**Child's locking elbow joint for an above-elbow prosthesis**

**Who and why**
- Children with an amputation through the upper arm need a light elbow that works without batteries.
- Prosthetists buy it through specialist dealers, fit it to a made-to-measure socket and forearm shell, and service it.

**Function**
- A separate harness cable, outside this job, lifts the forearm.
- One further cable works the lock. One shoulder movement must both lock and free it, and it must stay either way with the cable slack.
- The forearm also turns about the upper arm, set by the other hand.

**Targets**
- Live load: 1 kg at the hook, 250 mm from the hinge.
- Locked hinge: holds 15 N m.
- Flexion: from within 10° of straight to at least 125°, with ten lock positions.
- Arm rotation: at least 80° each way. It holds its setting under the live load, and its resistance can be adjusted.
- Lock cable: at most 15 N and 16 mm of travel; survives a 100 N pull.
- Mass: at most 210 g without cable and housing.
- Size: at most 70 mm across the hinge and 150 mm long when straight, lock-cable fittings apart.

**Must fit**
- Socket end: 51 mm round, with the laminate flush.
- Harness webbing: 13 mm.
- Forearm shell: laminated on by the prosthetist.

**Use and service**
- Daily wear with sweat, rain, sand and crumbs.
- Stripped and adjusted with ordinary hand tools, without a press.

**Business**
- 300 a year.
- A premium product: cost matters, but after mass and reliability.
- We have CNC machining and bench assembly, with regular suppliers for castings, mouldings, sheet metal, printed parts, springs, heat treatment and plating.

---

**What the arm asks of the joint**

One kilogram at 250 mm is 2.45 N m. With the elbow bent square, the same moment can act about the upper arm, so the rotation joint must hold it by friction. The locked hinge must take 15 N m, six times as much, for falls and leaning. The lock cable offers very little: 15 N over 16 mm is 0.24 J. That small budget shapes the lock.

**A positive lock, not a brake**

A friction brake would lock at any angle. In a 51 mm joint its mean radius is about 15 mm, so at a friction of 0.3 one face needs 15,000 / (0.3 × 15) = 3,300 N. The cable's 240 N mm would move that force only 0.07 mm, and wear would soon use that up.

I use a toothed sector and a bar instead. The sector has a radius of 17.5 mm and ten slots 14.5° apart, from 9° to 139.5° of flexion. A 2 mm tongue enters a slot by 2 mm, so it works at a radius of 16.5 mm and carries 15,000 / 16.5 = 910 N. At its root that makes 910 × 1.4 / (4.5 × 2² / 6) = 425 MPa, and much the same in a sector tooth; hardened 420 yields at about 1,300 MPa. The bar passes this force to the walls of its slot in the yoke. A smaller sector would raise both the force and the play. As it is, 0.12 mm at the tongue, 0.10 mm at the bar and 0.10 mm in the hinge bushes give 0.32 / 16.5, or about 1.1°, which is nearly 5 mm at the hook.

**Getting enough lift from a small cam**

A bar lifted straight up by a cam would have to climb some 2.6 mm in an eighth of a turn, a mean slope of about 36° at a radius of 4.5 mm. I lay the bar across the yoke as a lever. It pivots in the left cheek, the cam works 8 mm from the pivot, and the sector's near face is 26 mm from it. A lobe 0.8 mm above the bar's resting face therefore lifts the tongue 0.8 × 26 / 8 = 2.6 mm, clear of its 2 mm engagement. A light spring in the bore of the central bolt presses the bar down. If no slot is below, the bar rides on a tooth and drops into the next one.

**One pull frees, the next locks**

A second cable for locking would ask the child for a second movement. Instead, the cable swings a lever through 60°. Its pawl takes up 15° of lost motion, then turns an eight-tooth ratchet by 45°. Four lobes on the same cam bring a lobe and a hollow under the bar in turn. A spring leaf stops the cam from following the pawl back.

The lever is 14.5 mm long and draws 13.7 mm of cable. At the end of the stroke I estimate 70 N mm from the return spring and 60 N mm from the cam: 130 / 14.5 = 9.0 N. Housing friction may bring it to 12 N at the harness. A hard pull ends on stops at the lever's tip, not in the ratchet. Cam, pawl, bar and sector are hardened 420 stainless, since their edges slide under load in sweat.

**Rotation that stays where it is put**

A cork ring, 44 mm outside and 36.4 mm inside, lies between the base and the turntable. Three disc springs in series press it with about 775 N. At a friction of 0.3 and a mean radius of 20 mm it holds 4.7 N m, and the bush below the springs brings this to about 5.2 N m. With a ring at half that radius the joint would hold only 2.9 N m in all, too close to the load of 2.45 N m. An M8 lock nut sets the friction.

A 12 mm pivot, solid with the 7075 base, runs in a bought PTFE-lined bush. The bolt passes through it and draws the stack together. The preload keeps the cork face shut to 775 N × 9.3 mm, the ring's core radius, or about 7 N m of tipping. Above that it opens on one side, and I expect up to 0.6° of tilt at 15 N m.

**Taking the cable through a turning joint**

A cable leaving the front of the cover would swing round outside the arm and catch on sleeves. I take it up through the turntable, only 13.7 mm from the axis. A 7 mm lug on the base surrounds its guide and runs in a curved slot. The lug is also the stop, at 90° each way. Fifteen newton metres put 1,090 N on it and bend it to about 110 MPa.

The slot is open to dirt, so the cork lies wholly outside it. An apron makes water drip inside the cork ring, and the base and cap have drains.

Above the turntable the cable runs in a PTFE-lined housing, out through a 6 mm hole in the socket and up to an anchor. The hanger takes 13 mm webbing. Two set screws clamp it to the cable, so it comes off and the cable can be drawn out.

**A hinge that comes apart by hand**

The sector, two sleeves and two straps turn together on a hexagonal shaft. The hexagon holes step down from 10.2 to 10 to 9.4 mm, so the shaft pushes through from one side. One corner of each is cut off, so the parts go together one way only. M5 end screws clamp the stack and take up the play.

The sleeves run in bronze bushes. At 15 N m the far bush carries about 710 N of the tongue's 910 N, on 13.4 × 4.3 mm, or 12 MPa.

Each strap passes 7.5 N m through a hexagon only 1.5 mm thick. I estimate 430 MPa at the corners, which annealed stainless would not stand. Straps and shaft are of the titanium alloy Ti-6Al-4V, which yields at about 830 MPa and has little more than half the weight of steel.

At extension a 4 mm dowel beds in a polyurethane bumper: 1,030 N on 7 × 4 mm is 37 MPa. At full flexion a second dowel meets the yoke.

**Making 300 a year**

This volume pays for fixtures but hardly for moulds. The yoke and base are milled, and the turntable, sleeves and bushes are turned. Straps and other flat pieces are laser-cut. The band that joins the straps is the exception: a simple press tool forms its U, flare and tie groove in plain titanium, of the softest grade. The cap is printed in PA12 with a 1.2 mm wall, which allows its bulge over the lever and its snap barbs without a tool. Its small front eye suits a variant with a front cable exit. Screws, dowels, disc springs and the pivot bush are bought.

**Assembly and service**

The lock is built into the yoke first, then closed by the bolt and base. Winding the return spring and setting the leaf are handwork. The sector is laid in its window, the cap snaps on, and the sleeves go in, the short one centring the sector. The riveted saddle and the shaft follow. Cork, turntable, springs and nut come last, and the cable is finished at the fitting.

For service, a 3 mm key removes the end screws. The shaft then pushes out, and saddle, sleeves and cap draw off. The nut needs a 13 mm socket.

The bushes are pressed in, so an M6 draw bolt with collars is to come with each joint and pull them out and in by spanner. I estimate 1 kN for a hinge bush and up to 3 kN for the pivot bush, which the bolt gives at about 0.2 × 6 × 3,000 = 3,600 N mm, or 3.6 N m. A peened pawl pin would be bench work too. It is a slotted shoulder screw instead, with an M2 thread in the lever's front plate. The plate is 1.4 mm thick and gives it three and a half turns, but only its own tightening pulls on them.

**Check against the brief**

- Live load at the hinge: met, 2.45 N m against 15 N m.
- Locked hinge, 15 N m: met by calculation, with 1.1° of play and the turntable's tilt; a proof test must confirm it.
- Flexion: met, 5° to 141°, with ten positions. The bumper yields about 3° at 15 N m.
- Arm rotation: met, 90° each way.
- Holding and adjustment: 5.2 N m against 2.45 N m by calculation; to be tested. Each 0.1 mm that the cork settles costs about 7%, and the nut can take up 0.8 mm.
- One movement to lock and free: met. One pull frees, the next locks, and the cam holds either state with the cable slack.
- Lock cable: travel met at 13.7 mm. The pull, estimated at 9 to 12 N with the forearm's load off the tongue, and survival at 100 N are to be tested. Under the live load the tongue carries 2,450 / 16.5 = 148 N. At a friction of 0.1, tongue and bar drag with 30 N, or 30 × 28 / 10.6 = 79 N where the lobe first meets the bar, 10.6 mm from its pivot. On the lobe's arm of 2.6 mm this adds some 14 N to the pull, so 15 N is missed. I have still to ask the buyer whether the lift cable may take the load off first; if not, cam and bar need a new ratio.
- Mass: not shown yet. I estimate about 207 g against 210 g, so near the limit that a finished one must be weighed, and the yoke lightened if it is over. In steel, the straps, shaft and band would weigh 67 g and the joint 236 g. In titanium, at about 4.4 against 7.9 g/cm³, they weigh 38 g: 236 - 67 + 38 = 207 g. That costs more, and the hexagons and the shaft's threads need a trial, since titanium can gall in a push fit and on the stainless end screws.
- Size: met, 62.2 mm across the washers and 132 mm long.
- Socket, webbing and forearm fit: met, with a 51 mm flange, a 14 mm webbing slot, and straps and band pierced for laminating.
- Sweat and dirt: to be tested. The open slot and the plain steel stop dowels are the weak spots: the dowels would rust and must change to hardened stainless ones, and the slot needs a wiper if sand jams it.
- Service without a press: met for opening the hinge, taking off the cap and setting the friction, and by calculation for the bushes, with the draw bolt, which the model still lacks. The pawl pin unscrews; its hold in the lever's thin plate has to be tested.
- Cost: not costed; parts and bench time must be priced before release.

design.py (build123d, millimetres) builds the pieces and their assembly, and ends with product, the parts list, where each made piece names the folder of its shop programs. Its other words: bodies: what moves as one, the first standing still; joins: how the copies of a body hold; joints: a tree, each at 0 in the pose drawn; after: joints that move first; holds_by: the pair that keeps a setting, or hand, or load; flexible: thin and springy; stops: copies that meet at the end of a range; couples: gears, screws, belts and cables; followers: pushed along until they touch; springs: their two ends; cables: drawn only; order: each copy with the way it comes from, and how far; show: about six seconds of the product at work; stands: false if it is held, hung or bolted down; mounted: what a wall, door or bench holds; set: formed after fitting; hosted: borne by the machine named in part_of; bends: pressed aside as the other moves; part_of: the larger machine; yearly: how many are made in a year; spec: the ratings, loads, sizes and flows of such a product; turn: leaves its place by turning; drives: what moves each axis; tools: tool points with their payload. Part 1 of 2:

FILE: design.py
"""Child-size body-powered elbow: friction turntable, ten-position hinge and alternating cable lock.

The hinge axis is y, the upper arm runs up z, and the forearm bends toward +x. Heights count from the hinge axis.
The pieces of the lock are drawn as seen from the front, about the camshaft: their z is the elbow's x.
"""
import math

from build123d import *


# Hinge
FLEXION = 52.5
LOCK_FIRST, LOCK_PITCH, LOCK_COUNT = 9, 14.5, 10
EXTENDED, FLEXED = 5, 141  # the two stops
SWING = 90  # of the turntable, each way
REACH = 250  # from the hinge to the hook of a child's forearm

# Turntable; its own heights count from the flange's lower edge
RING_Z, RING_D, RING_H = 28, 46.4, 20
FLANGE_D, FLANGE_H = 51, 4.2
GROOVE_D, GROOVE_W = 41, 3.15
KNURL_D, KNURL_FROM, KNURL_TO, KNURL_STARTS, KNURL_LEAD = 47.2, 8.2, 16.3, 60, 220  # a band that stands proud of the ring
KNURL_DEPTHS, KNURL_TIP, KNURL_ANGLE = (0.37, 0.33), 0.4, 120  # depths of the right and the left hand
RECESS_D, RECESS_H = 49.4, 3  # takes the cap's rim
FLOOR_T, MOUTH_D = 6, 44
APRON_D, APRON_H = 36, 0.5  # hangs inside the cork, so that what comes through the lug's slot drips clear of the friction face
HUB_D, SEAT_LEAD = 19.6, 0.8  # takes the pivot bush
EDGE = 0.3

# Pivot and friction stack
# The springs press with 775 N: the turntable slips at 5.2 N m (21 N at the hook). Each 0.1 that the cork sets costs 7% of this, and the nut takes up 0.8.
# The pivot shares a tipping moment with the cork. The face stays shut to 7 N m; under the lock's full moment the joint gives up to 0.6 degrees.
CORK_D, CORK_BORE, CORK_T = 44, 36.4, 1.5  # nitrile-bonded cork; a ring that lies outside the lug's slot, and is never uncovered
BASE_D, BASE_T, BASE_RIM = 45.4, 3, 0.6
PIVOT_D, PIVOT_H, PIVOT_ROOT = 12, 9.3, 0.3  # solid with the base; its hard coat takes up half of the play
LINER_D, LINER_L, LINER_FLANGE_D, LINER_WALL, LINER_LEAD, LINER_SEAM = 14, 9, 20, 1, 0.6, 0.2  # the pivot bush, ISO 3547; bore and flange run dry
TAKE_UP = 0.8
LUG_D, LUG_H, LUG_ROOT, LUG_GAP = 7, 4.5, 0.5, 0.2  # solid with the base; it is the turntable's stop, and shields the cable guide
BASE_SCREWS = [(x, y) for x in (-6, 6) for y in (-13, 13)]
BASE_SCREW_HOLE, BASE_SINK_D, BASE_SCREW_DEPTH = 3.4, 6.9, 6.6
BASE_DRAIN_D, BASE_DRAIN_AT = 5, (-14, -4)  # behind the yoke, away from the lock
BOLT_D, BOLT_PITCH, BOLT_L, BOLT_PLAIN, BOLT_TIP = 8, 1.25, 21.5, 14, 0.7
BOLT_HEAD_D, BOLT_HEAD_H, BOLT_FLATS = 13, 2, 10
BOLT_BORE_D, BOLT_BORE_L = 4.2, 8.5
BOLT_KEY, BOLT_KEY_FROM = 3.2, 12  # from the axis to the flat that keys the thrust washer, and where it begins
THRUST_D, THRUST_T, THRUST_PLAY = 20, 0.8, 0.1
DISC_D, DISC_BORE, DISC_T, DISC_FREE, DISC_PRESSED, DISC_COUNT = 18, 8.2, 0.8, 1.3, 0.37, 3  # in series
NUT_AF, NUT_H = 13, 4
PLAY, TIGHT = 0.05, 0.02  # of a running fit, and how far a pressed seat is reamed under size
CORK_Z = RING_Z + RECESS_H - CORK_T
YOKE_TOP = CORK_Z - BASE_T
THRUST_Z = CORK_Z + PIVOT_H + TAKE_UP
HUB_H = THRUST_Z - LINER_WALL - RING_Z
DISC_Z, DISC_H = THRUST_Z + THRUST_T, DISC_FREE - DISC_PRESSED

# Cap
CAP_R, CAP_WALL, CAP_TOP = 24, 1.2, 30.5
CAP_BOTTOM, CAP_ROUND = -24.4, 21.5
BULGE = [(-12, 0), (-7, 0.7), (-3.5, 1.5), (2, 3.3), (7, 4.2), (12, 4.4), (16, 4), (21, 2.5), (25.5, 0.9), (29, 0)]  # height, and how far the front stands out
BULGE_FULL, BULGE_GONE = 12, 52  # degrees to each side of the front
CAP_SIDE_HOLE, CAP_EYE_D, CAP_EYE_Z, CAP_DRAIN_D = 17.1, 3.5, 23, 3
BARB, BARB_W, BARB_H = 0.7, 10, 0.9  # lies in the base's chamfer, and slopes both ways so that the cap pulls off once the sleeves are out

# Saddle; places are (forward of the strap's middle, along it from the hinge)
STRAP_Y, STRAP_T, STRAP_W, STRAP_L, STRAP_END_R = 26.8, 1.5, 16, 84.3, 10.2
TIP_R, SHOULDER_R = 2, 3.5
STRAP_HOLE_D, STRAP_HOLE_FIRST, STRAP_HOLE_PITCH, STAGGER = 5.5, 38.3, 18.1, 2.5
STRAP_HOLES = [(STAGGER * (-1) ** (k + 1), STRAP_HOLE_FIRST + k * STRAP_HOLE_PITCH) for k in range(3)]
RIVET_D, RIVET_HOLE, RIVETS = 2.4, 2.5, [(0, 28.5), (4.4, 38.1)]
FLUSH_RIVET, FLUSH_HEAD_D, FLUSH_D, FLUSH_HOLE = (-4.8, 16.1), 4.9, 3, 3.1
BAND_T, BAND_FRONT, BAND_FLAT = 0.8, 7.5, 7  # its legs are flat from BAND_FRONT ahead of the strap's middle to BAND_FLAT behind
BAND_BACK = [(9.5, 25.9), (15.5, 26.85), (21.5, 27.7), (28, 26.9), (42.8, 26.8)]  # along, and how far back the outer face lies
BAND_GROOVE = [(21, 0), (24.5, 1.3), (26, 1.3), (29.5, 0)]  # along, and depth of the groove that the laminate is tied into
GROOVE_FADE = (2.5, 10.5)  # behind the strap's middle, where it begins and has its full depth
BAND_HOLE_D, BAND_HOLE_AT, BAND_HOLE_PITCH, BAND_HOLE_COUNT = 7, 36.8, 11, 6
WASHER_D, WASHER_H, WASHER_RIM, WASHER_TOP_D, WASHER_SINK_D, WASHER_BORE = 19, 2.8, 0.6, 11, 9.9, 5.8
WASHER_RECESS_D, WASHER_RECESS_H = 11.5, 0.5  # clears the shaft's end
END_SCREW_D, END_SCREW_PITCH, END_SCREW_L, END_SCREW_HEAD = 5, 0.8, 12, 9.5

# Shaft, sleeves and bushes
NEAR_AF, SECTOR_AF, FAR_AF = 10.2, 10, 9.4  # the hexagon holes step down, so that each seat passes those before its own
HEX_PLAY, HEX_KEY = 0.03, 0.3  # the seats are so much smaller, a push fit; one corner is cut off, so far beyond the flats' radius
SHOULDER_AF, SHOULDER_L = 9.9, 1.2  # passes the sector and stops on the far strap
SHAFT_D, SHAFT_RELIEF_D, SHAFT_TIP_D, SHAFT_RAMP = 11.4, 7.2, 10.7, 2.2
# Its ends pass right through the straps, but stop short of the washers, so that the end screws clamp the stack; the near one leaves room for the whole stack's scatter.
SHAFT_NEAR, SHAFT_FAR = -STRAP_Y - STRAP_T - 0.1, STRAP_Y + STRAP_T + 0.35
SHAFT_SEAT, SHAFT_END_SEAT, SHAFT_CORE_D, SHAFT_THREAD_L = 5.5, 3.5, 4.2, 11.5
SLEEVE_D, WAIST_D, WAIST_L, COLLAR_D = 13.5, 13, 12, 16.3
BUSH_D, BUSH_FLANGE_D, BUSH_FLANGE_T, BUSH_PRESS = 15, 16.5, 0.8, 0.04
END_PLAY = 0.1  # at each cheek

# Sector
SECTOR_R, SECTOR_T, SECTOR_Y, SECTOR_ARC = 17.5, 4.5, 8, 150
SLOT_W, SLOT_DEPTH, SLOT_R = 2.12, 2.6, 0.8
LIGHT_D, LIGHT_R, LIGHT_PITCH, LIGHT_COUNT = 5, 10.4, 39, 5
SOCKET_DEPTH, SOCKET_LEAD, HEX_LEAD = 1.2, 0.4, 0.6  # the short sleeve's end lies in the far face
HUB_R, SCOOP_R = 8.4, 20
STOP_D, STOP_PRESS, STOP_BOSS_R = 4, 0.015, 3.8
SHORT_PIN_L, LONG_PIN_L, LONG_PIN_R = 8, 12, 14.5  # the short pin ends flexion, the long one extension

# Yoke
YOKE_T, YOKE_R, YOKE_UNDER = 19, 22.3, 9
CHEEK_IN, CHEEK_OUT, CHEEK_FLAT_TOP = 16.5, 20, 11.5
WINDOW_GAP, WINDOW_TOP, CORNER_R = 0.4, 18.1, 1.6
POCKET_R, POCKET_RIGHT, POCKET_FLOOR, POCKET_CORNER = 6.5, 1.5, -2.3, 3.5
SEAT_DEPTH, RELIEF_TOP = 1, 16.5
NOTCH_R = STOP_D / 2 + 0.01  # in the bridge's front edge; the short pin beds in it
BUMPER_W, BUMPER_T, BUMPER_FOOT_T, BUMPER_TAPER, BUMPER_SCREW_Z = 7, 5, 7, (11, 15.5), 19.5
BUMPER_HOLE = 2.9  # wide, so that yoke and base take the load and not the screw
BUMPER_SCREW = (SECTOR_Y - WINDOW_GAP - BUMPER_W / 2, BUMPER_SCREW_Z)
FRONT = YOKE_T / 2

# Locking bar
BAR_W, BAR_H, BAR_Z, BAR_PIVOT_Y, BAR_TAIL, BAR_END_Y = 4, 4.5, 15.5, -18, 2.5, 17.5
TONGUE_W, TONGUE_H, TONGUE_L = 2, 2.4, 8.4
BAR_LIFT, TAIL_ROOM = 6.5, 0.5
DOWEL_D, BAR_HOLE, CASE_PIN_L = 2.5, 2.6, 18
BAR_SPRING_D, BAR_SPRING_WIRE, BAR_SPRING_COILS, BAR_SPRING_FREE = 3.9, 0.5, 12, 17
BAR_PIVOT_Z = BAR_Z + BAR_H / 2
TONGUE_AT = SECTOR_Y + SECTOR_T / 2 - BAR_PIVOT_Y
BAR_SPRING_L = YOKE_TOP - BOLT_HEAD_H + BOLT_BORE_L - BAR_Z - BAR_H

# Cam
CAM_Y, CAM_Z = -10, 11.8
CAM_D, JOURNAL_D, CAM_REAR, CAM_FRONT = 7, 3, -6.5, 19.2
LOBES, LOBE_R, LOBE_TIP, LOBE_HOLLOW, LOBE_BACK, LOBE_FACE = 4, 4.5, 1.2, 2.9, -2.2, 2.3
TEETH, GAP_R, GAP_AT, GAP_SLOPE = 2 * LOBES, 0.8, 3.4, 19
GAP_RUN_ON = 0.4  # under the lever's rear plate, so that pawl and leaf drop in wherever their end play leaves them
STEP = 360 / TEETH

# Lever, pawl and their springs
LEVER_L, LEVER_EYE_R, LEVER_TIP_R, LEVER_REST, LEVER_STROKE = 14.5, 4.8, 2.2, -52, 60
LEVER_BACK, LEVER_PLATE, LEVER_GAP, LEVER_BOSS_R, LEVER_BOSS_H = 10.3, 1.4, 3.4, 2, 3
BRIDGE_FROM, BRIDGE_TOP, BRIDGE_CLEAR = 9.6, -1.2, 2.2
PAWL_AT, PAWL_L, PAWL_HUB_R, PAWL_NOSE_R, PAWL_SLOPE = (7.6, 0.3), 6, 1.8, 0.4, 22
PAWL_T, PAWL_SLOT, PAWL_SLOT_AT, PAWL_SLOT_TURN, PAWL_REST = 3.2, 1.4, 2.1, 30, 153.2
PAWL_WIRE, PAWL_COIL_R, PAWL_COILS, PAWL_COIL_PITCH, PAWL_LEGS = 0.3, 1.35, 2, 0.36, (2.9, 3)
RETURN_WIRE, RETURN_COIL_R, RETURN_COILS, RETURN_PITCH, RETURN_HOOK_R, RETURN_X = 0.9, 4.35, 6, 1, 1.8, 9.5
RETURN_TAIL_TURN, RETURN_TAIL, RETURN_CRANK = 246, 2.7, 3
RETURN_PRELOAD, PAWL_PRELOAD = 60, 25  # degrees
PIN_D, PIN_HOLE, PIN_HEAD_D, PIN_HEAD_H, COTTER_D = 2, 2.1, 3.2, 0.6, 0.6
PAWL_PIN_NECK, PAWL_PIN_HEAD_D, PAWL_PIN_PITCH, PAWL_PIN_SLOT = 2.5, 3.8, 0.4, (0.5, 0.4)  # the neck takes the return spring's hook, and stops on the lever
SWIVEL_R, SWIVEL_L, SWIVEL_T, CABLE_SEAT = 1.9, 6.5, 3, 4
LEVER_FRONT = LEVER_BACK + 2 * LEVER_PLATE + LEVER_GAP
FORK_X = (LEVER_BACK + LEVER_FRONT) / 2
TEETH_FROM, TEETH_TO = LEVER_BACK + LEVER_PLATE - GAP_RUN_ON, LEVER_FRONT - LEVER_PLATE - 2 * PLAY

# Cam bearing and ratchet leaf
BEARING_BACK, BEARING_T, BEARING_LEFT, BEARING_RIGHT, BEARING_BEVEL = 16.7, 2.8, -3.2, 4.4, 1.9
RISER_FROM, RISER_TO, TAB_T, TAB_SCREW, TAB_HOLE = 5.3, 9.3, 4, (0.6, 11.8), 2.7
FENCE_W, FENCE_H = 1.5, 0.8
LEAF_T, LEAF_W, LEAF_L, LEAF_ROOT, LEAF_BEND_R, LEAF_TAB, LEAF_SCREW_AT, LEAF_PRESS = 0.3, 2.8, 12, 5, 1.2, 6.3, 3.9, 0.25
LEAF_TONGUE, LEAF_FLARE, LEAF_SCOOP_R = 4.5, 1.6, 2  # behind its tongue the blade flares, and meets the tab on a radius: 540 MPa there at the top of a tooth
LEAF_AHEAD, LEAF_HOLE, LEAF_SETTING = 0.45, 2.2, 0.5  # it is set along its fence, to leave the cam half of the lost motion

# Lock cable
CABLE_D, CABLE_HOLE, CABLE_BORE = 1.2, 1.25, 1.5
GUIDE_AT, GUIDE_D, GUIDE_FLANGE_D, GUIDE_FLANGE_T, GUIDE_SEAT = (FORK_X, 3), 4.5, 5.6, 1, 4
HOUSING_D, COVER_D = 2.8, 3.8
HOUSING_RISE, HOUSING_BOW, HOUSING_DROP = 35, [(58, 60, 46), (55, 115, 60)], 16  # the handles of its curve; those of the bow are (radius, turn, height)
FERRULE_D, FERRULE_COLLAR_D, FERRULE_COLLAR, FERRULE_SEAT, FERRULE_Z = 4, 5.4, 1.2, 6, 90  # well above the ring, where the socket's wall is free behind the anchor
HANGER_T, HANGER_STEM, HANGER_STEM_W, HANGER_RIM, HANGER_GAP = 4, 6.5, 7, 3, 0.5
HANGER_SLOT, HANGER_VEE = (14, 3), 2  # the slot takes 13 mm (1/2 inch) webbing
PINCH_D, PINCH_L, PINCH_AT, PINCH_GAP, PINCH_SEAT = 2.5, 3, 3, 1, 6  # two set screws, tip to tip, flatten the cable to PINCH_GAP and hold it with 250 N
ANCHOR_T, ANCHOR_W, ANCHOR_FOOT, ANCHOR_HOLE_D, ANCHOR_HOLE_AT, ANCHOR_GRIP, ANCHOR_TURN = 0.5, 6.5, 9.5, 3.2, 6.2, 0.15, 105
SOCKET_R = FLANGE_D / 2  # the socket's laminate is flush with the flange
GUIDE_Z = CORK_Z + LUG_H
FERRULE_L = ANCHOR_W + 2 * FERRULE_COLLAR + 2 * PLAY

UP = (Align.CENTER, Align.CENTER, Align.MIN)
DOWN = (Align.CENTER, Align.CENTER, Align.MAX)


def polar(r, angle, centre=(0, 0)):
    return (centre[0] + r * math.cos(math.radians(angle)), centre[1] + r * math.sin(math.radians(angle)))


def turned(point, angle, centre=(0, 0)):
    """A point of a frame that is turned by angle and has its origin at centre."""
    return polar(point[1], angle + 90, polar(point[0], angle, centre))


def bearing_of(a, b):
    return math.degrees(math.atan2(b[1] - a[1], b[0] - a[0]))


def ease(t):
    t = min(max(t, 0), 1)
    return t * t * (3 - 2 * t)


def between(rows, at):
    """The value at a place, on a smooth curve through rows (place, value) that never overshoots them."""
    if not rows[0][0] < at < rows[-1][0]:
        return rows[0 if at <= rows[0][0] else -1][1]
    rates = [(b[1] - a[1]) / (b[0] - a[0]) for a, b in zip(rows, rows[1:])]
    slopes = [rates[0] * bool(rows[0][1]), *(2 * p * q / (p + q) if p * q > 0 else 0 for p, q in zip(rates, rates[1:])), 0]
    k = max(i for i, row in enumerate(rows) if row[0] <= at)
    step = rows[k + 1][0] - rows[k][0]
    t = (at - rows[k][0]) / step
    return rows[k][1] + (rows[k + 1][1] - rows[k][1]) * ease(t) + step * t * (1 - t) * (slopes[k] * (1 - t) - slopes[k + 1] * t)


def belt(*wheels):
    """The face inside a belt that runs anticlockwise round wheels (centre, radius); a radius of 0 is a sharp corner."""
    runs = []
    for (a, ra), (b, rb) in zip(wheels, wheels[1:] + wheels[:1]):
        way = bearing_of(a, b) - math.degrees(math.asin((rb - ra) / math.dist(a, b)))
        runs.append((polar(ra, way - 90, a), polar(rb, way - 90, b), way))
    with BuildSketch() as face:
        with BuildLine():
            for (centre, r), before, after in zip(wheels, runs[-1:] + runs[:-1], runs):
                if r:
                    ThreePointArc(before[1], polar(r, before[2] + (after[2] - before[2]) % 360 / 2 - 90, centre), after[0])
                Line(after[0], after[1])
        make_face()
    return face.sketch


def half_section(*points):
    """The section of a round piece, from points (radius, height)."""
    with BuildSketch(Plane.XZ) as section:
        Polygon(*points, align=None)
    return section.sketch


def corners_at(sketch, *points):
    return [sketch.vertices().sort_by_distance((*point, 0))[0] for point in points]


# Places that follow from the sizes
KNURL_RUN = (KNURL_FROM - 1.5, KNURL_TO + 1.5)
LOCK_MIDDLE = LOCK_FIRST + LOCK_PITCH * (LOCK_COUNT - 1) / 2
# At the stops the long pin lies under the middle of the bumper's foot, the short one on the front edge of the yoke's bridge.
CRADLE_X = FRONT + BUMPER_FOOT_T / 2
CRADLE_Z = math.sqrt(LONG_PIN_R ** 2 - CRADLE_X ** 2)
LONG_PIN_AT = turned((CRADLE_Z, -CRADLE_X), EXTENDED - LOCK_MIDDLE)
SHORT_PIN_AT = turned((YOKE_UNDER, FRONT), FLEXED - LOCK_MIDDLE)
GUIDE_R, GUIDE_TURN = math.hypot(*GUIDE_AT), bearing_of((0, 0), GUIDE_AT)
SLOT_SWING = SWING - math.degrees(LUG_GAP / GUIDE_R)
ANCHOR_AT = polar(SOCKET_R + FERRULE_COLLAR_D / 2, ANCHOR_TURN)
ANCHOR_LEAN = math.degrees((FERRULE_D / 2 + ANCHOR_HOLE_AT) / SOCKET_R)
ANCHOR_HALF = FERRULE_D / 2 - ANCHOR_GRIP
ANCHOR_HEEL = SOCKET_R / math.cos(math.radians(ANCHOR_LEAN)) - ANCHOR_HALF * math.tan(math.radians(ANCHOR_LEAN)) - math.hypot(*ANCHOR_AT)
ANCHOR_SOLE = Pos(ANCHOR_HALF, 0, ANCHOR_HEEL) * Rot(0, ANCHOR_LEAN, 0)
GUIDE_MOUTH = (GUIDE_AT[1] - CAM_Y, YOKE_TOP - CAM_Z)
TIP_REST, TIP_PULLED = polar(LEVER_L, LEVER_REST), polar(LEVER_L, LEVER_REST + LEVER_STROKE)
CABLE_TRAVEL = math.dist(TIP_REST, GUIDE_MOUTH) - math.dist(TIP_PULLED, GUIDE_MOUTH)
SWIVEL_REST, SWIVEL_PULLED = bearing_of(TIP_REST, GUIDE_MOUTH), bearing_of(TIP_PULLED, GUIDE_MOUTH)
PAWL_PIVOT = turned(PAWL_AT, LEVER_REST)
# At the end of a stroke the pawl's nose lies in the far end of a gap: this clocks the teeth to the lobes.
PAWL_BEHIND = bearing_of((0, 0), polar(GAP_R - PAWL_NOSE_R - PAWL_L, 90 + PAWL_SLOPE, (GAP_AT, 0)))
FIRST_GAP = LEVER_REST + LEVER_STROKE + bearing_of((0, 0), PAWL_AT) - PAWL_BEHIND
# The leaf lies on the back of the tooth two gaps earlier.
LEAF_TURN = FIRST_GAP - 2 * STEP + GAP_SLOPE
LEAF_TIP = turned((-GAP_R - LEAF_PRESS, LEAF_AHEAD), LEAF_TURN, polar(GAP_AT, FIRST_GAP - 2 * STEP))
LEAF_SCREW = turned((LEAF_SCREW_AT, -LEAF_L - LEAF_ROOT / 2), LEAF_TURN, LEAF_TIP)
# The return spring's hook takes the pawl pin; its cranked tail lies on the spring pin.
HOOK_AT = polar(PAWL_PIN_NECK / 2 + RETURN_WIRE / 2 - RETURN_HOOK_R, bearing_of((0, 0), PAWL_PIVOT) + 90, PAWL_PIVOT)
HOOK_WAY = bearing_of((0, 0), HOOK_AT) + math.degrees(math.asin((RETURN_COIL_R - RETURN_HOOK_R) / math.hypot(*HOOK_AT)))
HOOK_LEG = math.sqrt(math.hypot(*HOOK_AT) ** 2 - (RETURN_COIL_R - RETURN_HOOK_R) ** 2)
RETURN_WRAP = 360 * RETURN_COILS + (HOOK_WAY - 90 - RETURN_TAIL_TURN + 180) % 360 - 180
RETURN_TAIL_X = RETURN_X - RETURN_PITCH * RETURN_WRAP / 360
RETURN_TAIL_AT = polar(RETURN_TAIL + RETURN_HOOK_R, RETURN_TAIL_TURN - 90, polar(RETURN_COIL_R, RETURN_TAIL_TURN))
SPRING_PIN_L, SPRING_PIN_X = 6, 6.5  # flush with the cheek's flat, it reaches almost to the coil, so that the tail cannot slip past its end
SPRING_PIN_Z = CAM_Z + RETURN_TAIL_AT[1] - (RETURN_WIRE + DOWEL_D) / 2


# ---------------------------------------------------------------- turntable

def turntable_section():
    flange, ring, groove, floor = FLANGE_D / 2, RING_D / 2, GROOVE_D / 2, RECESS_H + FLOOR_T
    seat, over, crest, apron = LINER_D / 2, FLANGE_H + GROOVE_W, KNURL_D / 2, RECESS_H - APRON_H
    return [(seat, apron), (APRON_D / 2, apron), (APRON_D / 2, RECESS_H), (RECESS_D / 2, RECESS_H), (RECESS_D / 2, 0), (flange - EDGE / 2, 0), (flange, EDGE / 2),
            (flange, FLANGE_H), (groove, FLANGE_H), (groove, over), (ring - EDGE, over), (ring, over + EDGE),
            (ring, KNURL_FROM), (crest, KNURL_FROM), (crest, KNURL_TO), (ring, KNURL_TO + crest - ring),
            (ring, RING_H - EDGE), (ring - EDGE, RING_H), (MOUTH_D / 2, RING_H), (MOUTH_D / 2, floor),
            (HUB_D / 2, floor), (HUB_D / 2, HUB_H), (seat + SEAT_LEAD, HUB_H), (seat, HUB_H - SEAT_LEAD)]


def knurl_groove(left):
    """One of the crossed helices of the diamond knurl."""
    root, rise = KNURL_D / 2 - KNURL_DEPTHS[left], KNURL_DEPTHS[left] + 0.1
    mouth = KNURL_TIP / 2 + rise * math.tan(math.radians(KNURL_ANGLE / 2))
    with BuildPart() as groove:
        with BuildSketch(Plane.XZ), Locations((root, KNURL_RUN[0])):
            Polygon((0, -KNURL_TIP / 2), (rise, -mouth), (rise, mouth), (0, KNURL_TIP / 2), align=None)
        sweep(path=Edge.make_helix(KNURL_LEAD, KNURL_RUN[1] - KNURL_RUN[0], root, center=(0, 0, KNURL_RUN[0]), lefthand=left), is_frenet=True)
    return groove.part


def knurl_starts(left):
    return [(k + 0.25 + left / 2) * 360 / KNURL_STARTS for k in range(KNURL_STARTS)]


def lug_slot():
    """Way for the base's lug, which meets its ends."""
    with BuildSketch() as slot:
        SlotArc(Edge.make_circle(GUIDE_R, start_angle=GUIDE_TURN - SLOT_SWING, end_angle=GUIDE_TURN + SLOT_SWING), LUG_D + 2 * LUG_GAP)
    return slot.sketch


def make_turntable():
    with BuildPart() as ring:
        revolve(half_section(*turntable_section()), Axis.Z)
        extrude(lug_slot(), HUB_H, dir=(0, 0, 1), mode=Mode.SUBTRACT)
        for left in (False, True):
            groove = knurl_groove(left)
            with Locations(*[Rot(0, 0, angle) for angle in knurl_starts(left)]):
                add(groove, mode=Mode.SUBTRACT)
    return ring.part


def make_pivot_bush():
    """Wrapped steel strip, lined with bronze and PTFE; its origin is the face of the flange that seats on the hub."""
    with BuildPart() as bush:
        with Locations((0, 0, LINER_WALL)):
            Cylinder(LINER_D / 2, LINER_L, align=DOWN)
        chamfer(bush.edges().filter_by(GeomType.CIRCLE).sort_by(Axis.Z)[0], LINER_LEAD, LINER_LEAD * math.tan(math.radians(20)), reference=bush.faces().filter_by(GeomType.CYLINDER)[0])
        Cylinder(LINER_FLANGE_D / 2, LINER_WALL, align=UP)
        Hole(PIVOT_D / 2)
        fillet(bush.edges().filter_by(GeomType.CIRCLE).group_by(Axis.Z)[-1].sort_by(SortBy.RADIUS)[0], 0.9 * LINER_WALL)
        with Locations((0, -LINER_FLANGE_D / 2)):
            Box(LINER_SEAM, LINER_FLANGE_D, 3 * LINER_L, mode=Mode.SUBTRACT)
    return bush.part


def make_cork_disc():
    with BuildPart() as cork:
        Cylinder(CORK_D / 2, CORK_T, align=UP)
        Hole(CORK_BORE / 2)
    return cork.part


def make_base():
    with BuildPart() as base:
        Cylinder(BASE_D / 2, BASE_T, align=UP)
        chamfer(base.edges().filter_by(GeomType.CIRCLE).sort_by(Axis.Z)[-1], BASE_RIM)
        for place, d, height, root in ((GUIDE_AT, LUG_D, LUG_H, LUG_ROOT), ((0, 0), PIVOT_D - PLAY, PIVOT_H, PIVOT_ROOT)):
            with Locations((*place, BASE_T)):
                Cylinder(d / 2, height, align=UP)
            fillet(base.edges(Select.LAST).filter_by(GeomType.CIRCLE).sort_by(Axis.Z)[0], root)
        chamfer(base.edges().filter_by(GeomType.CIRCLE).sort_by(Axis.Z)[-1], EDGE)
        with Locations(Plane((0, 0, 0), z_dir=(0, 0, -1))):
            CounterSinkHole(BOLT_D / 2, BOLT_D / 2 + EDGE, counter_sink_angle=90)
        with Locations((*GUIDE_AT, BASE_T + LUG_H)):
            CounterSinkHole((GUIDE_D - TIGHT) / 2, GUIDE_D / 2 + EDGE / 2, counter_sink_angle=90)
        with Locations(*[(x, y, BASE_T) for x, y in BASE_SCREWS]):
            CounterSinkHole(BASE_SCREW_HOLE / 2, BASE_SINK_D / 2, counter_sink_angle=90)
        with Locations(BASE_DRAIN_AT):
            Hole(BASE_DRAIN_D / 2)
    return base.part


def make_bolt():
    """It stands in the base's pivot and draws the stack together; its origin is the face that bears under the base."""
    shank, head = BOLT_D / 2 - PLAY / 2, BOLT_HEAD_D / 2
    with BuildPart() as bolt:
        revolve(half_section((0, BOLT_BORE_L - BOLT_HEAD_H), (BOLT_BORE_D / 2, BOLT_BORE_L - BOLT_HEAD_H), (BOLT_BORE_D / 2, -BOLT_HEAD_H),
                             (head, -BOLT_HEAD_H), (head, 0), (shank, 0), (shank, BOLT_PLAIN + 0.3), (BOLT_D / 2, BOLT_PLAIN + 0.8),
                             (BOLT_D / 2, BOLT_L - BOLT_TIP), (BOLT_D / 2 - BOLT_TIP, BOLT_L), (0, BOLT_L)), Axis.Z)
        Box(BOLT_HEAD_D + 2, BOLT_FLATS - PLAY, 3 * BOLT_L, mode=Mode.INTERSECT)
        with Locations((0, BOLT_KEY, BOLT_KEY_FROM)):
            Box(BOLT_D, BOLT_D, BOLT_L, align=(Align.CENTER, Align.MIN, Align.MIN), mode=Mode.SUBTRACT)
    return bolt.part


def make_thrust_washer():
    """Hard, and keyed to the bolt: it slides dry on the pivot bush's flange, so that the springs' edges and the nut never rub."""
    with BuildPart() as washer:
        with BuildSketch():
            Circle(BOLT_D / 2 + THRUST_PLAY)
            with Locations((0, BOLT_KEY + THRUST_PLAY)):
                Rectangle(BOLT_D, BOLT_D, align=(Align.CENTER, Align.MIN), mode=Mode.SUBTRACT)
        Cylinder(THRUST_D / 2, THRUST_T, align=UP)
        extrude(amount=THRUST_T, mode=Mode.SUBTRACT)
    return washer.part


def make_spring_washer():
    with BuildPart() as disc:
        revolve(half_section((DISC_D / 2, 0), (DISC_D / 2, DISC_T), (DISC_BORE / 2, DISC_H), (DISC_BORE / 2, DISC_H - DISC_T)), Axis.Z)
    return disc.part


def make_lock_nut():
    """A thin nut that locks by its pinched thread, so that it stays below the ring's rim."""
    flat, corner, bore = NUT_AF / 2, NUT_AF / math.sqrt(3) + 0.1, BOLT_D / 2
    with BuildPart() as nut:
        with BuildSketch():
            RegularPolygon(flat, 6, major_radius=False)
        extrude(amount=NUT_H)
        revolve(half_section((bore, 0), (flat - 0.2, 0), (corner, 0.7), (corner, NUT_H - 0.7), (flat - 0.2, NUT_H), (bore, NUT_H)), Axis.Z, mode=Mode.INTERSECT)
    return nut.part


# ---------------------------------------------------------------- cap

def cap_body(wall, top):
    """A round cup with a bulge at the front, lofted through level sections; with wall, the room inside it."""
    centre_r, centre_z, radius = CAP_R - CAP_ROUND, CAP_BOTTOM + CAP_ROUND, CAP_ROUND - wall
    levels = [polar(radius, -90 + 7.5 * k, (centre_r, centre_z)) for k in range(12)]
    levels += [(CAP_R - wall, centre_z + (top - centre_z) * k / 12) for k in range(13)]
    sections = []
    for r, z in levels:
        stands_out = between(BULGE, z)
        points = [(*polar(r + stands_out * ease((BULGE_GONE - abs(a)) / (BULGE_GONE - BULGE_FULL)), a), z) for a in range(-180, 180, 10)]
        sections.append(Wire([Edge.make_spline([Vector(p) for p in points], periodic=True, parameters=list(range(len(points) + 1)))]))
    return Solid.make_loft(sections)


def make_cap():
    inside = CAP_R - CAP_WALL
    with BuildPart() as cap:
        add(cap_body(0, CAP_TOP))
        add(cap_body(CAP_WALL, CAP_TOP + 1), mode=Mode.SUBTRACT)
        barb = half_section((inside + 0.5, CORK_Z - BARB - 0.5), (inside + 0.5, CORK_Z + BARB_H), (inside, CORK_Z + BARB_H), (inside - BARB, CORK_Z + 0.2), (inside - BARB, CORK_Z))
        spread = math.degrees(BARB_W / inside)
        for middle in (0, 180):
            revolve(barb.rotate(Axis.Z, middle - spread / 2), Axis.Z, spread)
        Cylinder(CAP_SIDE_HOLE / 2, 3 * CAP_R, rotation=(90, 0, 0), mode=Mode.SUBTRACT)
        with Locations(Plane.YZ * Pos(0, CAP_EYE_Z)):  # for the version whose cable leaves at the front
            Cylinder(CAP_EYE_D / 2, 2 * CAP_R, align=UP, mode=Mode.SUBTRACT)
        Cylinder(CAP_DRAIN_D / 2, 2 * CAP_R, align=DOWN, mode=Mode.SUBTRACT)
    return cap.part


# ---------------------------------------------------------------- yoke

def yoke_plan():
    with BuildSketch() as plan:
        Circle(YOKE_R)
        Rectangle(YOKE_T, 3 * YOKE_R, mode=Mode.INTERSECT)
    return plan.sketch


def yoke_pocket():
    """Room for the cam and its return spring, seen from the front."""
    corner = (POCKET_RIGHT - POCKET_CORNER, CAM_Z + POCKET_R - POCKET_CORNER)
    return belt(((CAM_Y, CAM_Z), POCKET_R), ((-CHEEK_IN, 0), 0), ((POCKET_RIGHT, 0), 0), (corner, POCKET_CORNER))


def make_yoke():
    with BuildPart() as yoke:
        extrude(Pos(0, 0, -FRONT) * yoke_plan(), YOKE_TOP + FRONT)
        with BuildSketch(Plane.XZ):  # round ends of the cheeks
            Circle(FRONT)
            Rectangle(YOKE_T, YOKE_TOP, align=(Align.CENTER, Align.MIN))
        extrude(amount=YOKE_R + 1, both=True, mode=Mode.INTERSECT)
        with Locations(*[(0, side * (CHEEK_OUT + 5), CHEEK_FLAT_TOP) for side in (-1, 1)]):  # flats for the bushes' flanges
            Box(2 * YOKE_T, 10, 2 * YOKE_T, align=DOWN, mode=Mode.SUBTRACT)
        with Locations((0, 0, YOKE_UNDER)):  # between the cheeks
            Box(2 * YOKE_T, 2 * CHEEK_IN, 2 * YOKE_T, align=DOWN, mode=Mode.SUBTRACT)
        with Locations((0, SECTOR_Y + SECTOR_T / 2, WINDOW_TOP)):  # window for the sector
            Box(2 * YOKE_T, SECTOR_T + 2 * WINDOW_GAP, 2 * YOKE_T, align=DOWN, mode=Mode.SUBTRACT)
        with Locations(Plane((FRONT, SECTOR_Y + SECTOR_T, YOKE_UNDER), z_dir=(0, 1, 0))):  # notch for the short pin
            Cylinder(NOTCH_R, YOKE_R, align=UP, mode=Mode.SUBTRACT)
        with Locations((FRONT - SEAT_DEPTH, SECTOR_Y, RELIEF_TOP)):  # way for the cable pin's head
            Box(YOKE_T, SECTOR_Y - CAM_Y, RELIEF_TOP - YOKE_UNDER, align=(Align.MIN, Align.MAX, Align.MAX), mode=Mode.SUBTRACT)
        extrude(Plane.YZ.offset(POCKET_FLOOR) * yoke_pocket(), YOKE_T, dir=(1, 0, 0), mode=Mode.SUBTRACT)
        with Locations((0, 0, BAR_Z), (0, CAM_Y - 1.5 * YOKE_R, BAR_Z - TAIL_ROOM)):  # slot for the locking bar, deeper under its tail
            Box(BAR_W + 2 * PLAY, 3 * YOKE_R, YOKE_TOP, align=UP, mode=Mode.SUBTRACT)
        with Locations((0, 0, YOKE_TOP - BOLT_HEAD_H)):  # groove that keeps the bolt from turning
            Box(2 * YOKE_T, BOLT_FLATS, YOKE_TOP, align=UP, mode=Mode.SUBTRACT)
        with Locations((FRONT - SEAT_DEPTH, CAM_Y + (BEARING_LEFT + BEARING_RIGHT) / 2, CAM_Z)):  # seat of the cam bearing
            Box(YOKE_T, BEARING_RIGHT - BEARING_LEFT + PLAY, YOKE_TOP, align=(Align.MIN, Align.CENTER, Align.MIN), mode=Mode.SUBTRACT)
        with Locations(*[(x, y, YOKE_TOP) for x, y in BASE_SCREWS]):
            Hole(1.5, BASE_SCREW_DEPTH)
        with BuildSketch(Plane.YZ):
            with Locations((CAM_Y, CAM_Z)):
                Circle(JOURNAL_D / 2)
            with Locations((BAR_PIVOT_Y, BAR_PIVOT_Z)):
                Circle((DOWEL_D - TIGHT) / 2)
        extrude(amount=YOKE_T, both=True, mode=Mode.SUBTRACT)
        for place, way in (((CAM_Y + TAB_SCREW[0], CAM_Z + TAB_SCREW[1]), 1), (BUMPER_SCREW, -1)):  # M2.5
            with BuildSketch(Plane.YZ), Locations(place):
                Circle(1.25)
            extrude(amount=way * YOKE_T, mode=Mode.SUBTRACT)
        Cylinder(BUSH_D / 2, 3 * YOKE_R, rotation=(90, 0, 0), mode=Mode.SUBTRACT)
        for side in (-1, 1):  # lead-in for the bushes
            with Locations(Plane((0, side * (CHEEK_OUT - EDGE), 0), z_dir=(0, side, 0))):
                Cone(BUSH_D / 2, BUSH_D / 2 + EDGE, EDGE, align=UP, mode=Mode.SUBTRACT)
        with BuildSketch(Plane.XZ.offset(CHEEK_IN - 2)), Locations((SPRING_PIN_X, SPRING_PIN_Z)):
            Circle((DOWEL_D - TIGHT) / 2)
        extrude(amount=YOKE_T, mode=Mode.SUBTRACT)
    return yoke.part


def bush_section():
    inner, outer, length = SLEEVE_D / 2, (BUSH_D + BUSH_PRESS) / 2, CHEEK_OUT - CHEEK_IN
    return [(inner, -length), (outer - EDGE / 2, -length), (outer, -length + 0.5), (outer, 0), (BUSH_FLANGE_D / 2, 0),
            (BUSH_FLANGE_D / 2, BUSH_FLANGE_T), (inner + EDGE, BUSH_FLANGE_T), (inner, BUSH_FLANGE_T - EDGE)]


def make_bush():
    with BuildPart() as bush:
        revolve(half_section(*bush_section()), Axis.Z)
    return bush.part


def bumper_outline():
    """Seen from the side, about the hinge. The long pin beds in its foot and presses it against the yoke's back and the base."""
    cradle, heel, back = (-CRADLE_X, CRADLE_Z), -FRONT - BUMPER_FOOT_T, -FRONT - BUMPER_T
    with BuildSketch() as outline:
        Polygon((-FRONT, CRADLE_Z), (-FRONT, YOKE_TOP), (back, YOKE_TOP), (back, BUMPER_TAPER[1]), (heel, BUMPER_TAPER[0]), (heel, CRADLE_Z + STOP_D / 2), cradle, align=None)
        with Locations(cradle):
            Circle(STOP_D / 2, mode=Mode.SUBTRACT)
    return outline.sketch


def make_bumper():
    """Extension stop of polyurethane, 72 Shore D: it gives half a degree under the payload and three under the lock's full moment."""
    with BuildPart() as bumper:
        extrude(bumper_outline(), BUMPER_W / 2, both=True)
        with Locations(Plane((-FRONT, BUMPER_SCREW_Z, 0), z_dir=(1, 0, 0))):
            Hole(BUMPER_HOLE / 2, BUMPER_FOOT_T)
    return bumper.part


# ---------------------------------------------------------------- lock

def make_locking_bar():
    """It lies along y from its pivot; the tongue is what two reliefs leave of its underside."""
    with BuildPart() as bar:
        with Locations((0, -BAR_TAIL, 0)):
            Box(BAR_W, BAR_END_Y - BAR_PIVOT_Y + BAR_TAIL, BAR_H, align=(Align.CENTER, Align.MIN, Align.CENTER))
        chamfer(bar.edges().filter_by(Axis.Z), 0.5)
        with BuildSketch(Plane.XY.offset(-BAR_H / 2)):
            with Locations(*[(side * (TONGUE_W + BAR_W) / 2, TONGUE_AT) for side in (-1, 1)]):
                RectangleRounded(BAR_W, TONGUE_L, CORNER_R)
        extrude(amount=TONGUE_H, mode=Mode.SUBTRACT)
        Cylinder(BAR_HOLE / 2, 2 * BAR_W, rotation=(0, 90, 0), mode=Mode.SUBTRACT)
    return bar.part


def make_bar_spring():
    with BuildPart() as spring:
        Cylinder(BAR_SPRING_D / 2, BAR_SPRING_L, align=UP)
        Hole(BAR_SPRING_D / 2 - BAR_SPRING_WIRE)
    return spring.part


def cam_lobes():
    """Four flat-tipped lobes with hollows between them; a hollow is up."""
    with BuildSketch() as lobes:
        with BuildLine():
            for k in range(LOBES):
                lobe = STEP + 2 * STEP * k
                Line(turned((LOBE_R, -LOBE_TIP / 2), lobe), turned((LOBE_R, LOBE_TIP / 2), lobe))
                ThreePointArc(turned((LOBE_R, LOBE_TIP / 2), lobe), polar(LOBE_HOLLOW, lobe + STEP), turned((LOBE_R, -LOBE_TIP / 2), lobe + 2 * STEP))
        make_face()
    return lobes.sketch


def ratchet_gaps():
    """The round root of each gap is the end mill's."""
    with BuildSketch() as gaps:
        with PolarLocations(GAP_AT, TEETH, FIRST_GAP), Locations(polar(1.5, GAP_SLOPE - 90)):
            SlotCenterToCenter(3, 2 * GAP_R, rotation=GAP_SLOPE - 90)
    return gaps.sketch


def cam_section():
    journal, body = JOURNAL_D / 2 - PLAY / 2, CAM_D / 2 - PLAY / 2
    return [(0, CAM_REAR), (journal - EDGE, CAM_REAR), (journal, CAM_REAR + EDGE), (journal, LOBE_BACK), (LOBE_R + 0.2, LOBE_BACK), (LOBE_R + 0.2, LOBE_FACE),
            (body, LOBE_FACE), (body, TEETH_TO), (journal, TEETH_TO), (journal, CAM_FRONT - EDGE), (journal - EDGE, CAM_FRONT), (0, CAM_FRONT)]


def make_cam():
    with BuildPart() as cam:
        revolve(half_section(*cam_section()), Axis.Z)
        with BuildSketch(Plane.XY.offset(LOBE_BACK)):
            Circle(CAM_D)
            add(cam_lobes(), mode=Mode.SUBTRACT)
        extrude(amount=LOBE_FACE - LOBE_BACK, mode=Mode.SUBTRACT)
        extrude(Plane.XY.offset(TEETH_FROM) * ratchet_gaps(), TEETH_TO - TEETH_FROM, mode=Mode.SUBTRACT)
    return cam.part


def lever_outline():
    return belt(((0, 0), LEVER_EYE_R), ((LEVER_L, 0), LEVER_TIP_R))


def lever_bridge():
    """What three saw cuts leave between the plates: clear of the pawl, of its spring and of the swivel."""
    lean, low = SWIVEL_REST - LEVER_REST, -LEVER_EYE_R
    edge = polar(BRIDGE_CLEAR, lean + 90, (LEVER_L, 0))
    at = lambda v: (edge[0] + (v - edge[1]) / math.tan(math.radians(lean)), v)
    return [(BRIDGE_FROM, low), at(low), at(BRIDGE_TOP), (BRIDGE_FROM, BRIDGE_TOP)]


def make_lever():
    with BuildPart() as lever:
        extrude(Plane.XY.offset(LEVER_BACK) * lever_outline(), LEVER_FRONT - LEVER_BACK, dir=(0, 0, 1))
        with Locations((LEVER_L, 0, LEVER_FRONT)):  # the boss meets the cam bearing at both ends of the stroke
            Cylinder(LEVER_BOSS_R, LEVER_BOSS_H, align=UP)
        with BuildSketch(Plane.XY.offset(FORK_X)):
            Circle(2 * LEVER_L)
            Polygon(*lever_bridge(), align=None, mode=Mode.SUBTRACT)
        extrude(amount=LEVER_GAP / 2, both=True, mode=Mode.SUBTRACT)
        Cylinder(CAM_D / 2, FORK_X, align=UP, mode=Mode.SUBTRACT)
        Hole(JOURNAL_D / 2)
        with Locations(PAWL_AT):  # M2 in the front plate, clear in the rear one
            Hole(PIN_D / 2)
            Cylinder(PIN_HOLE / 2, FORK_X, align=UP, mode=Mode.SUBTRACT)
        with Locations((LEVER_L, 0)):
            Hole(PIN_HOLE / 2)
    return lever.part


def pawl_outline():
    return belt(((0, 0), PAWL_HUB_R), ((PAWL_L - 2, -1), 0.6), ((PAWL_L, 0), PAWL_NOSE_R))


def make_pawl():
    with BuildPart() as pawl:
        extrude(pawl_outline(), PAWL_T / 2, both=True)
        with Locations(Rot(0, 0, PAWL_SLOT_TURN) * Pos(PAWL_SLOT_AT, 0)):  # slot for the spring
            Box(2 * PAWL_L, 2 * PAWL_L, PAWL_SLOT, align=(Align.MAX, Align.CENTER, Align.CENTER), mode=Mode.SUBTRACT)
        Hole(PIN_HOLE / 2)
    return pawl.part


def wire_form(d, start, heading, toward, moves):
    """Round wire, bent by moves: ("feed", length), ("turn", angle) about the wire, ("bend", angle, radius) or ("coil", angle, radius, pitch)."""
    at, way, side = Vector(start), Vector(heading), Vector(toward)
    with BuildPart() as form:
        for kind, amount, *more in moves:
            if kind == "turn":
                side = side.rotate(Axis((0, 0, 0), way), amount)
                continue
            with BuildSketch(Plane(at, z_dir=way)):
                Circle(d / 2)
            if kind == "feed":
                extrude(amount=amount)
                at += way * amount
                continue
            centre, normal = at + side * more[0], way.cross(side)
            rise = more[1] * amount / 360 if kind == "coil" else 0
            if rise:
                helix = Edge.make_helix(more[1], rise, more[0])
                sweep(path=Plane(centre, x_dir=-side, z_dir=normal) * helix, is_frenet=True)
            else:
                revolve(axis=Axis(centre, normal), revolution_arc=amount)
            way, side = (v.rotate(Axis((0, 0, 0), normal), amount) for v in (way, side))
            at = centre - side * more[0] + normal * rise
    return form.part


def pawl_spring_wire():
    """Seen on the lever, about the pawl pin: from the floor of the pawl's slot, round the pin, to the top of the bridge."""
    floor = PAWL_REST + PAWL_SLOT_TURN
    reach, skew = math.hypot(PAWL_COIL_R, PAWL_LEGS[0]), math.degrees(math.atan2(PAWL_LEGS[0], PAWL_COIL_R))
    enters = floor - math.degrees(math.acos((PAWL_SLOT_AT - PAWL_WIRE / 2) / reach)) + skew
    wrap = 360 * PAWL_COILS + 270 - enters
    start = (*polar(reach, enters - skew), -PAWL_COIL_PITCH * wrap / 720)
    moves = [("feed", PAWL_LEGS[0]), ("coil", wrap, PAWL_COIL_R, PAWL_COIL_PITCH), ("feed", PAWL_LEGS[1])]
    return PAWL_WIRE, start, (*polar(1, enters + 90), 0), (*polar(1, enters + 180), 0), moves


def make_pawl_spring():
    return wire_form(*pawl_spring_wire())


def return_spring_wire():
    """From the cranked tail, round the camshaft, to the hook."""
    start = (*RETURN_TAIL_AT, RETURN_TAIL_X + RETURN_HOOK_R + RETURN_CRANK)
    moves = [("feed", RETURN_CRANK), ("bend", 90, RETURN_HOOK_R), ("feed", RETURN_TAIL), ("turn", -90), ("coil", RETURN_WRAP, RETURN_COIL_R, RETURN_PITCH),
             ("feed", HOOK_LEG), ("bend", 190, RETURN_HOOK_R), ("feed", 1.8)]
    return RETURN_WIRE, start, (0, 0, -1), (*polar(1, RETURN_TAIL_TURN + 90), 0), moves


def make_return_spring():
    return wire_form(*return_spring_wire())


def headed_pin_section(d, length):
    return [(0, -PIN_HEAD_H), (PIN_HEAD_D / 2, -PIN_HEAD_H), (PIN_HEAD_D / 2, 0), (d / 2, 0), (d / 2, length - EDGE), (d / 2 - EDGE / 2, length), (0, length)]


PAWL_PIN_X = RETURN_X - RETURN_WIRE / 2 - PLAY
PAWL_PIN_L = LEVER_FRONT - PAWL_PIN_X
COTTER_AT = LEVER_FRONT + LEVER_BOSS_H - LEVER_BACK + 0.6
CABLE_PIN_L = COTTER_AT + 1.4


def pawl_pin_section(length):
    shank, neck, head, shoulder = PIN_D / 2, PAWL_PIN_NECK / 2, PAWL_PIN_HEAD_D / 2, LEVER_BACK - PAWL_PIN_X
    return [(0, -PIN_HEAD_H), (head, -PIN_HEAD_H), (head, 0), (neck, 0), (neck, shoulder), (shank, shoulder), (shank, length - EDGE), (shank - EDGE / 2, length), (0, length)]


def make_pawl_pin():
    """A slotted shoulder screw: its tip is threaded into the lever's front plate, and ends flush with it."""
    with BuildPart() as pin:
        revolve(half_section(*pawl_pin_section(PAWL_PIN_L)), Axis.Z)
        with Locations((0, 0, -PIN_HEAD_H)):
            Box(2 * PAWL_PIN_HEAD_D, PAWL_PIN_SLOT[0], 2 * PAWL_PIN_SLOT[1], mode=Mode.SUBTRACT)
    return pin.part


def make_cable_pin():
    with BuildPart() as pin:
        revolve(half_section(*headed_pin_section(PIN_D, CABLE_PIN_L)), Axis.Z)
        with Locations((0, 0, COTTER_AT)):
            Cylinder(COTTER_D / 2, 2 * PIN_D, rotation=(0, 90, 0), mode=Mode.SUBTRACT)
    return pin.part


def make_cotter_pin():
    """ISO 1234 0.6 x 4, opened; the eye lies toward -x."""
    d, neck = COTTER_D - 0.1, PIN_D / 2 + 0.2
    with BuildPart() as cotter:
        Cylinder(d / 2, 2 * neck + 0.2, rotation=(0, 90, 0))
        with Locations((-neck - 0.6, 0)):
            Torus(0.55, 0.2)
        for side in (-1, 1):
            with Locations(Pos(neck, 0) * Rot(0, 0, side * 60) * Rot(0, 90, 0)):
                Cylinder(0.17, 1.6, align=UP)
    return cotter.part

def make_swivel():
    with BuildPart() as swivel:
        extrude(belt(((0, 0), SWIVEL_R), ((SWIVEL_L - 0.5, 0.5 - SWIVEL_R), 0.5), ((SWIVEL_L - 0.5, SWIVEL_R - 0.5), 0.5)), SWIVEL_T / 2, both=True)
        Hole(PIN_HOLE / 2)
        with Locations(Plane.YZ.offset(SWIVEL_L)):
            Hole(CABLE_HOLE / 2, CABLE_SEAT)
    return swivel.part


def on_leaf(x, y):
    return turned((x, y), LEAF_TURN, LEAF_TIP)


def bearing_outline():
    """Seen from the front: the foot and the arm are the lever's stops."""
    arm_low, arm_end, top = TIP_PULLED[1] + LEVER_BOSS_R, TIP_PULLED[0] + 1.5, YOKE_TOP - CAM_Z - PLAY
    rest = polar(LEVER_BOSS_R, LEVER_REST - 90, TIP_REST)
    hip = (BEARING_RIGHT, rest[1] + (BEARING_RIGHT - rest[0]) * math.tan(math.radians(LEVER_REST)))
    sole = -LEAF_L - LEAF_ROOT - EDGE
    foot = [on_leaf(LEAF_BEND_R, sole), on_leaf(LEAF_TAB + PLAY + FENCE_W, sole), polar(1.8, LEVER_REST, rest)]
    arm = [(arm_end, arm_low), (arm_end, arm_low + 2.5)]
    hollows = [hip, (BEARING_RIGHT, arm_low), (BEARING_RIGHT, RISER_TO)]
    with BuildSketch() as outline:
        Polygon((BEARING_LEFT, top), (BEARING_LEFT, -5), *foot, *hollows[:2], *arm, hollows[2], (BEARING_RIGHT, top), align=None)
        fillet(corners_at(outline, *hollows), CORNER_R)
        fillet(corners_at(outline, *foot, *arm), 0.8)
    return outline.sketch


def make_cam_bearing():
    seat, front = FRONT - SEAT_DEPTH, BEARING_BACK + BEARING_T
    with BuildPart() as bracket:
        extrude(Plane.XY.offset(seat) * bearing_outline(), front - seat, dir=(0, 0, 1))
        with BuildSketch(Plane.XY.offset(seat)):  # all but tab and riser stands off the yoke
            Rectangle(60, 60)
            with Locations((BEARING_RIGHT, RISER_FROM)):
                Rectangle(20, 20, align=(Align.MAX, Align.MIN), mode=Mode.SUBTRACT)
        extrude(amount=BEARING_BACK - seat, mode=Mode.SUBTRACT)
        with BuildSketch(Plane.XY.offset(BEARING_BACK)):  # fence that keeps the leaf from turning
            with Locations(Pos(*on_leaf(LEAF_TAB + PLAY, -LEAF_L)) * Rot(0, 0, LEAF_TURN)):
                Rectangle(10, 10, align=(Align.MIN, Align.MAX))
            add(bearing_outline(), mode=Mode.INTERSECT)
        extrude(amount=FENCE_H, dir=(0, 0, -1))
        with Locations((0, RISER_TO, seat + TAB_T)):
            Box(40, 20, 20, align=(Align.CENTER, Align.MIN, Align.MIN), mode=Mode.SUBTRACT)
        with BuildSketch(Plane.XZ):  # bevel that clears the cap
            Polygon((BEARING_LEFT - 1, front - BEARING_BEVEL - 1), (BEARING_LEFT + BEARING_BEVEL, front), (BEARING_LEFT - 1, front), align=None)
        extrude(amount=30, both=True, mode=Mode.SUBTRACT)
        for place, d in (((0, 0), JOURNAL_D), (TAB_SCREW, TAB_HOLE), (LEAF_SCREW, 2)):
            with Locations(place):
                Hole(d / 2)
    return bracket.part


LEAF_LOW, LEAF_BEND_AT = FORK_X - LEAF_W / 2, BEARING_BACK - LEAF_T - LEAF_BEND_R


def leaf_blade():
    """The flat of the leaf as far as its bend: x runs from the root to the tip at 0, and y along the camshaft."""
    heel, high, end = LEAF_LOW - LEAF_FLARE, LEAF_LOW + LEAF_W, -LEAF_L - LEAF_ROOT
    scoop = belt(((LEAF_SCOOP_R - LEAF_L, LEAF_BEND_AT), LEAF_SCOOP_R), ((-LEAF_TONGUE, high), 0), ((1, high), 0), ((1, LEAF_BEND_AT + LEAF_SCOOP_R), 0))
    with BuildSketch() as blade:
        Polygon((0, LEAF_LOW), (0, LEAF_BEND_AT), (end, LEAF_BEND_AT), (end, heel), (-LEAF_L, heel), (-LEAF_TONGUE, LEAF_LOW), align=None)
        fillet(corners_at(blade, (-LEAF_TONGUE, LEAF_LOW)), LEAF_SCOOP_R)
        add(scoop, mode=Mode.SUBTRACT)
    return blade.sketch


def make_ratchet_leaf():
    """The blade runs down -y from its tip; the tab, bent toward +x, lies on the cam bearing."""
    low = LEAF_LOW - LEAF_FLARE
    with BuildPart() as leaf:
        with BuildSketch(Plane.XZ.offset(LEAF_L)) as angle:
            Polygon((0, low), (LEAF_T, low), (LEAF_T, BEARING_BACK - LEAF_T), (LEAF_TAB, BEARING_BACK - LEAF_T), (LEAF_TAB, BEARING_BACK), (0, BEARING_BACK), align=None)
            fillet(corners_at(angle, (LEAF_T, BEARING_BACK - LEAF_T)), LEAF_BEND_R)
            fillet(corners_at(angle, (0, BEARING_BACK)), LEAF_BEND_R + LEAF_T)
        extrude(amount=LEAF_ROOT, dir=(0, -1, 0))
        extrude(Plane.YZ * leaf_blade(), LEAF_T, dir=(1, 0, 0))
        with BuildSketch(), Locations((LEAF_SCREW_AT, -LEAF_L - LEAF_ROOT / 2)):
            SlotCenterToCenter(LEAF_SETTING, LEAF_HOLE, rotation=90)
        extrude(amount=BEARING_BACK, mode=Mode.SUBTRACT)
    return leaf.part


# ---------------------------------------------------------------- sector, shaft and sleeves

SLOT_ANGLES = [LOCK_FIRST + LOCK_PITCH * k - LOCK_MIDDLE for k in range(LOCK_COUNT)]
LIGHT_HOLES = [polar(LIGHT_R, LIGHT_PITCH * (k - (LIGHT_COUNT - 1) / 2) - 4) for k in range(LIGHT_COUNT)]


def keyed_hexagon(af):
    """With the corner toward +x cut off, so that straps, shaft and sector go together one way only."""
    with BuildSketch() as hexagon:
        RegularPolygon(af / 2, 6, major_radius=False)
        with Locations((af / 2 + HEX_KEY, 0)):
            Rectangle(af, af, align=(Align.MIN, Align.CENTER), mode=Mode.SUBTRACT)
    return hexagon.sketch


def sector_blank():
    ends = [polar(SECTOR_R, side * SECTOR_ARC / 2) for side in (-1, 1)]
    with BuildSketch() as blank:
        add(belt((ends[0], 0), (ends[1], 0), (SHORT_PIN_AT, STOP_BOSS_R), (LONG_PIN_AT, STOP_BOSS_R)))
        with BuildLine():
            ThreePointArc(ends[0], (SECTOR_R, 0), ends[1])
            Line(*ends)
        make_face()
        with Locations(polar(HUB_R + SCOOP_R, bearing_of(SHORT_PIN_AT, LONG_PIN_AT) - 90)):
            Circle(SCOOP_R, mode=Mode.SUBTRACT)
    return blank.sketch


def make_gear_sector():
    with BuildPart() as sector:
        with BuildSketch():
            add(sector_blank())
            with PolarLocations(SECTOR_R, LOCK_COUNT, SLOT_ANGLES[0], LOCK_PITCH * LOCK_COUNT):
                RectangleRounded(2 * SLOT_DEPTH, SLOT_W, SLOT_R, mode=Mode.SUBTRACT)
            add(keyed_hexagon(SECTOR_AF), rotation=-LOCK_MIDDLE, mode=Mode.SUBTRACT)
            with Locations(SHORT_PIN_AT, LONG_PIN_AT):
                Circle((STOP_D - STOP_PRESS) / 2, mode=Mode.SUBTRACT)
            with Locations(*LIGHT_HOLES):
                Circle(LIGHT_D / 2, mode=Mode.SUBTRACT)
        extrude(amount=SECTOR_T)
        with Locations((0, 0, SECTOR_T)):
            CounterSinkHole(SLEEVE_D / 2, SLEEVE_D / 2 + SOCKET_LEAD, SOCKET_DEPTH, 90)
        with Locations((*SHORT_PIN_AT, SECTOR_T)):  # lead-ins
            Cone(STOP_D / 4, STOP_D / 2 + EDGE, STOP_D / 4 + EDGE, align=DOWN, mode=Mode.SUBTRACT)
        for place, mouth in (((0, 0), SECTOR_AF / 2 + HEX_LEAD), (LONG_PIN_AT, STOP_D / 2 + EDGE)):
            with Locations(place):
                Cone(mouth, mouth - 1, 1, align=UP, mode=Mode.SUBTRACT)
    return sector.part


def shaft_section():
    """Three seats, for the straps and the sector; the ramps of the reliefs between them lead each into its hole."""
    seat, relief, tip, lead = SHAFT_D / 2 - PLAY / 2, SHAFT_RELIEF_D / 2, SHAFT_TIP_D / 2, SECTOR_Y + SECTOR_T - SOCKET_DEPTH
    points = [(seat - EDGE, SHAFT_NEAR), (seat, SHAFT_NEAR + EDGE)]
    for a, b in ((SHAFT_NEAR + SHAFT_END_SEAT, lead - SHAFT_SEAT), (lead, STRAP_Y - SHOULDER_L)):
        points += [(seat, a), (relief, a + SHAFT_RAMP), (relief, b - SHAFT_RAMP), (seat, b)]
    return points + [(seat, STRAP_Y), (tip, STRAP_Y), (tip, SHAFT_FAR - 0.5), (FAR_AF / 2 - 0.2, SHAFT_FAR)]


# Across flats, from, to
SHAFT_FLATS = [(NEAR_AF - HEX_PLAY, SHAFT_NEAR, SHAFT_NEAR + SHAFT_END_SEAT + SHAFT_RAMP), (SECTOR_AF - HEX_PLAY, SECTOR_Y - SECTOR_T, SHAFT_FAR),
               (SHOULDER_AF, STRAP_Y - SHOULDER_L - SHAFT_RAMP, SHAFT_FAR), (FAR_AF - HEX_PLAY, STRAP_Y, SHAFT_FAR)]
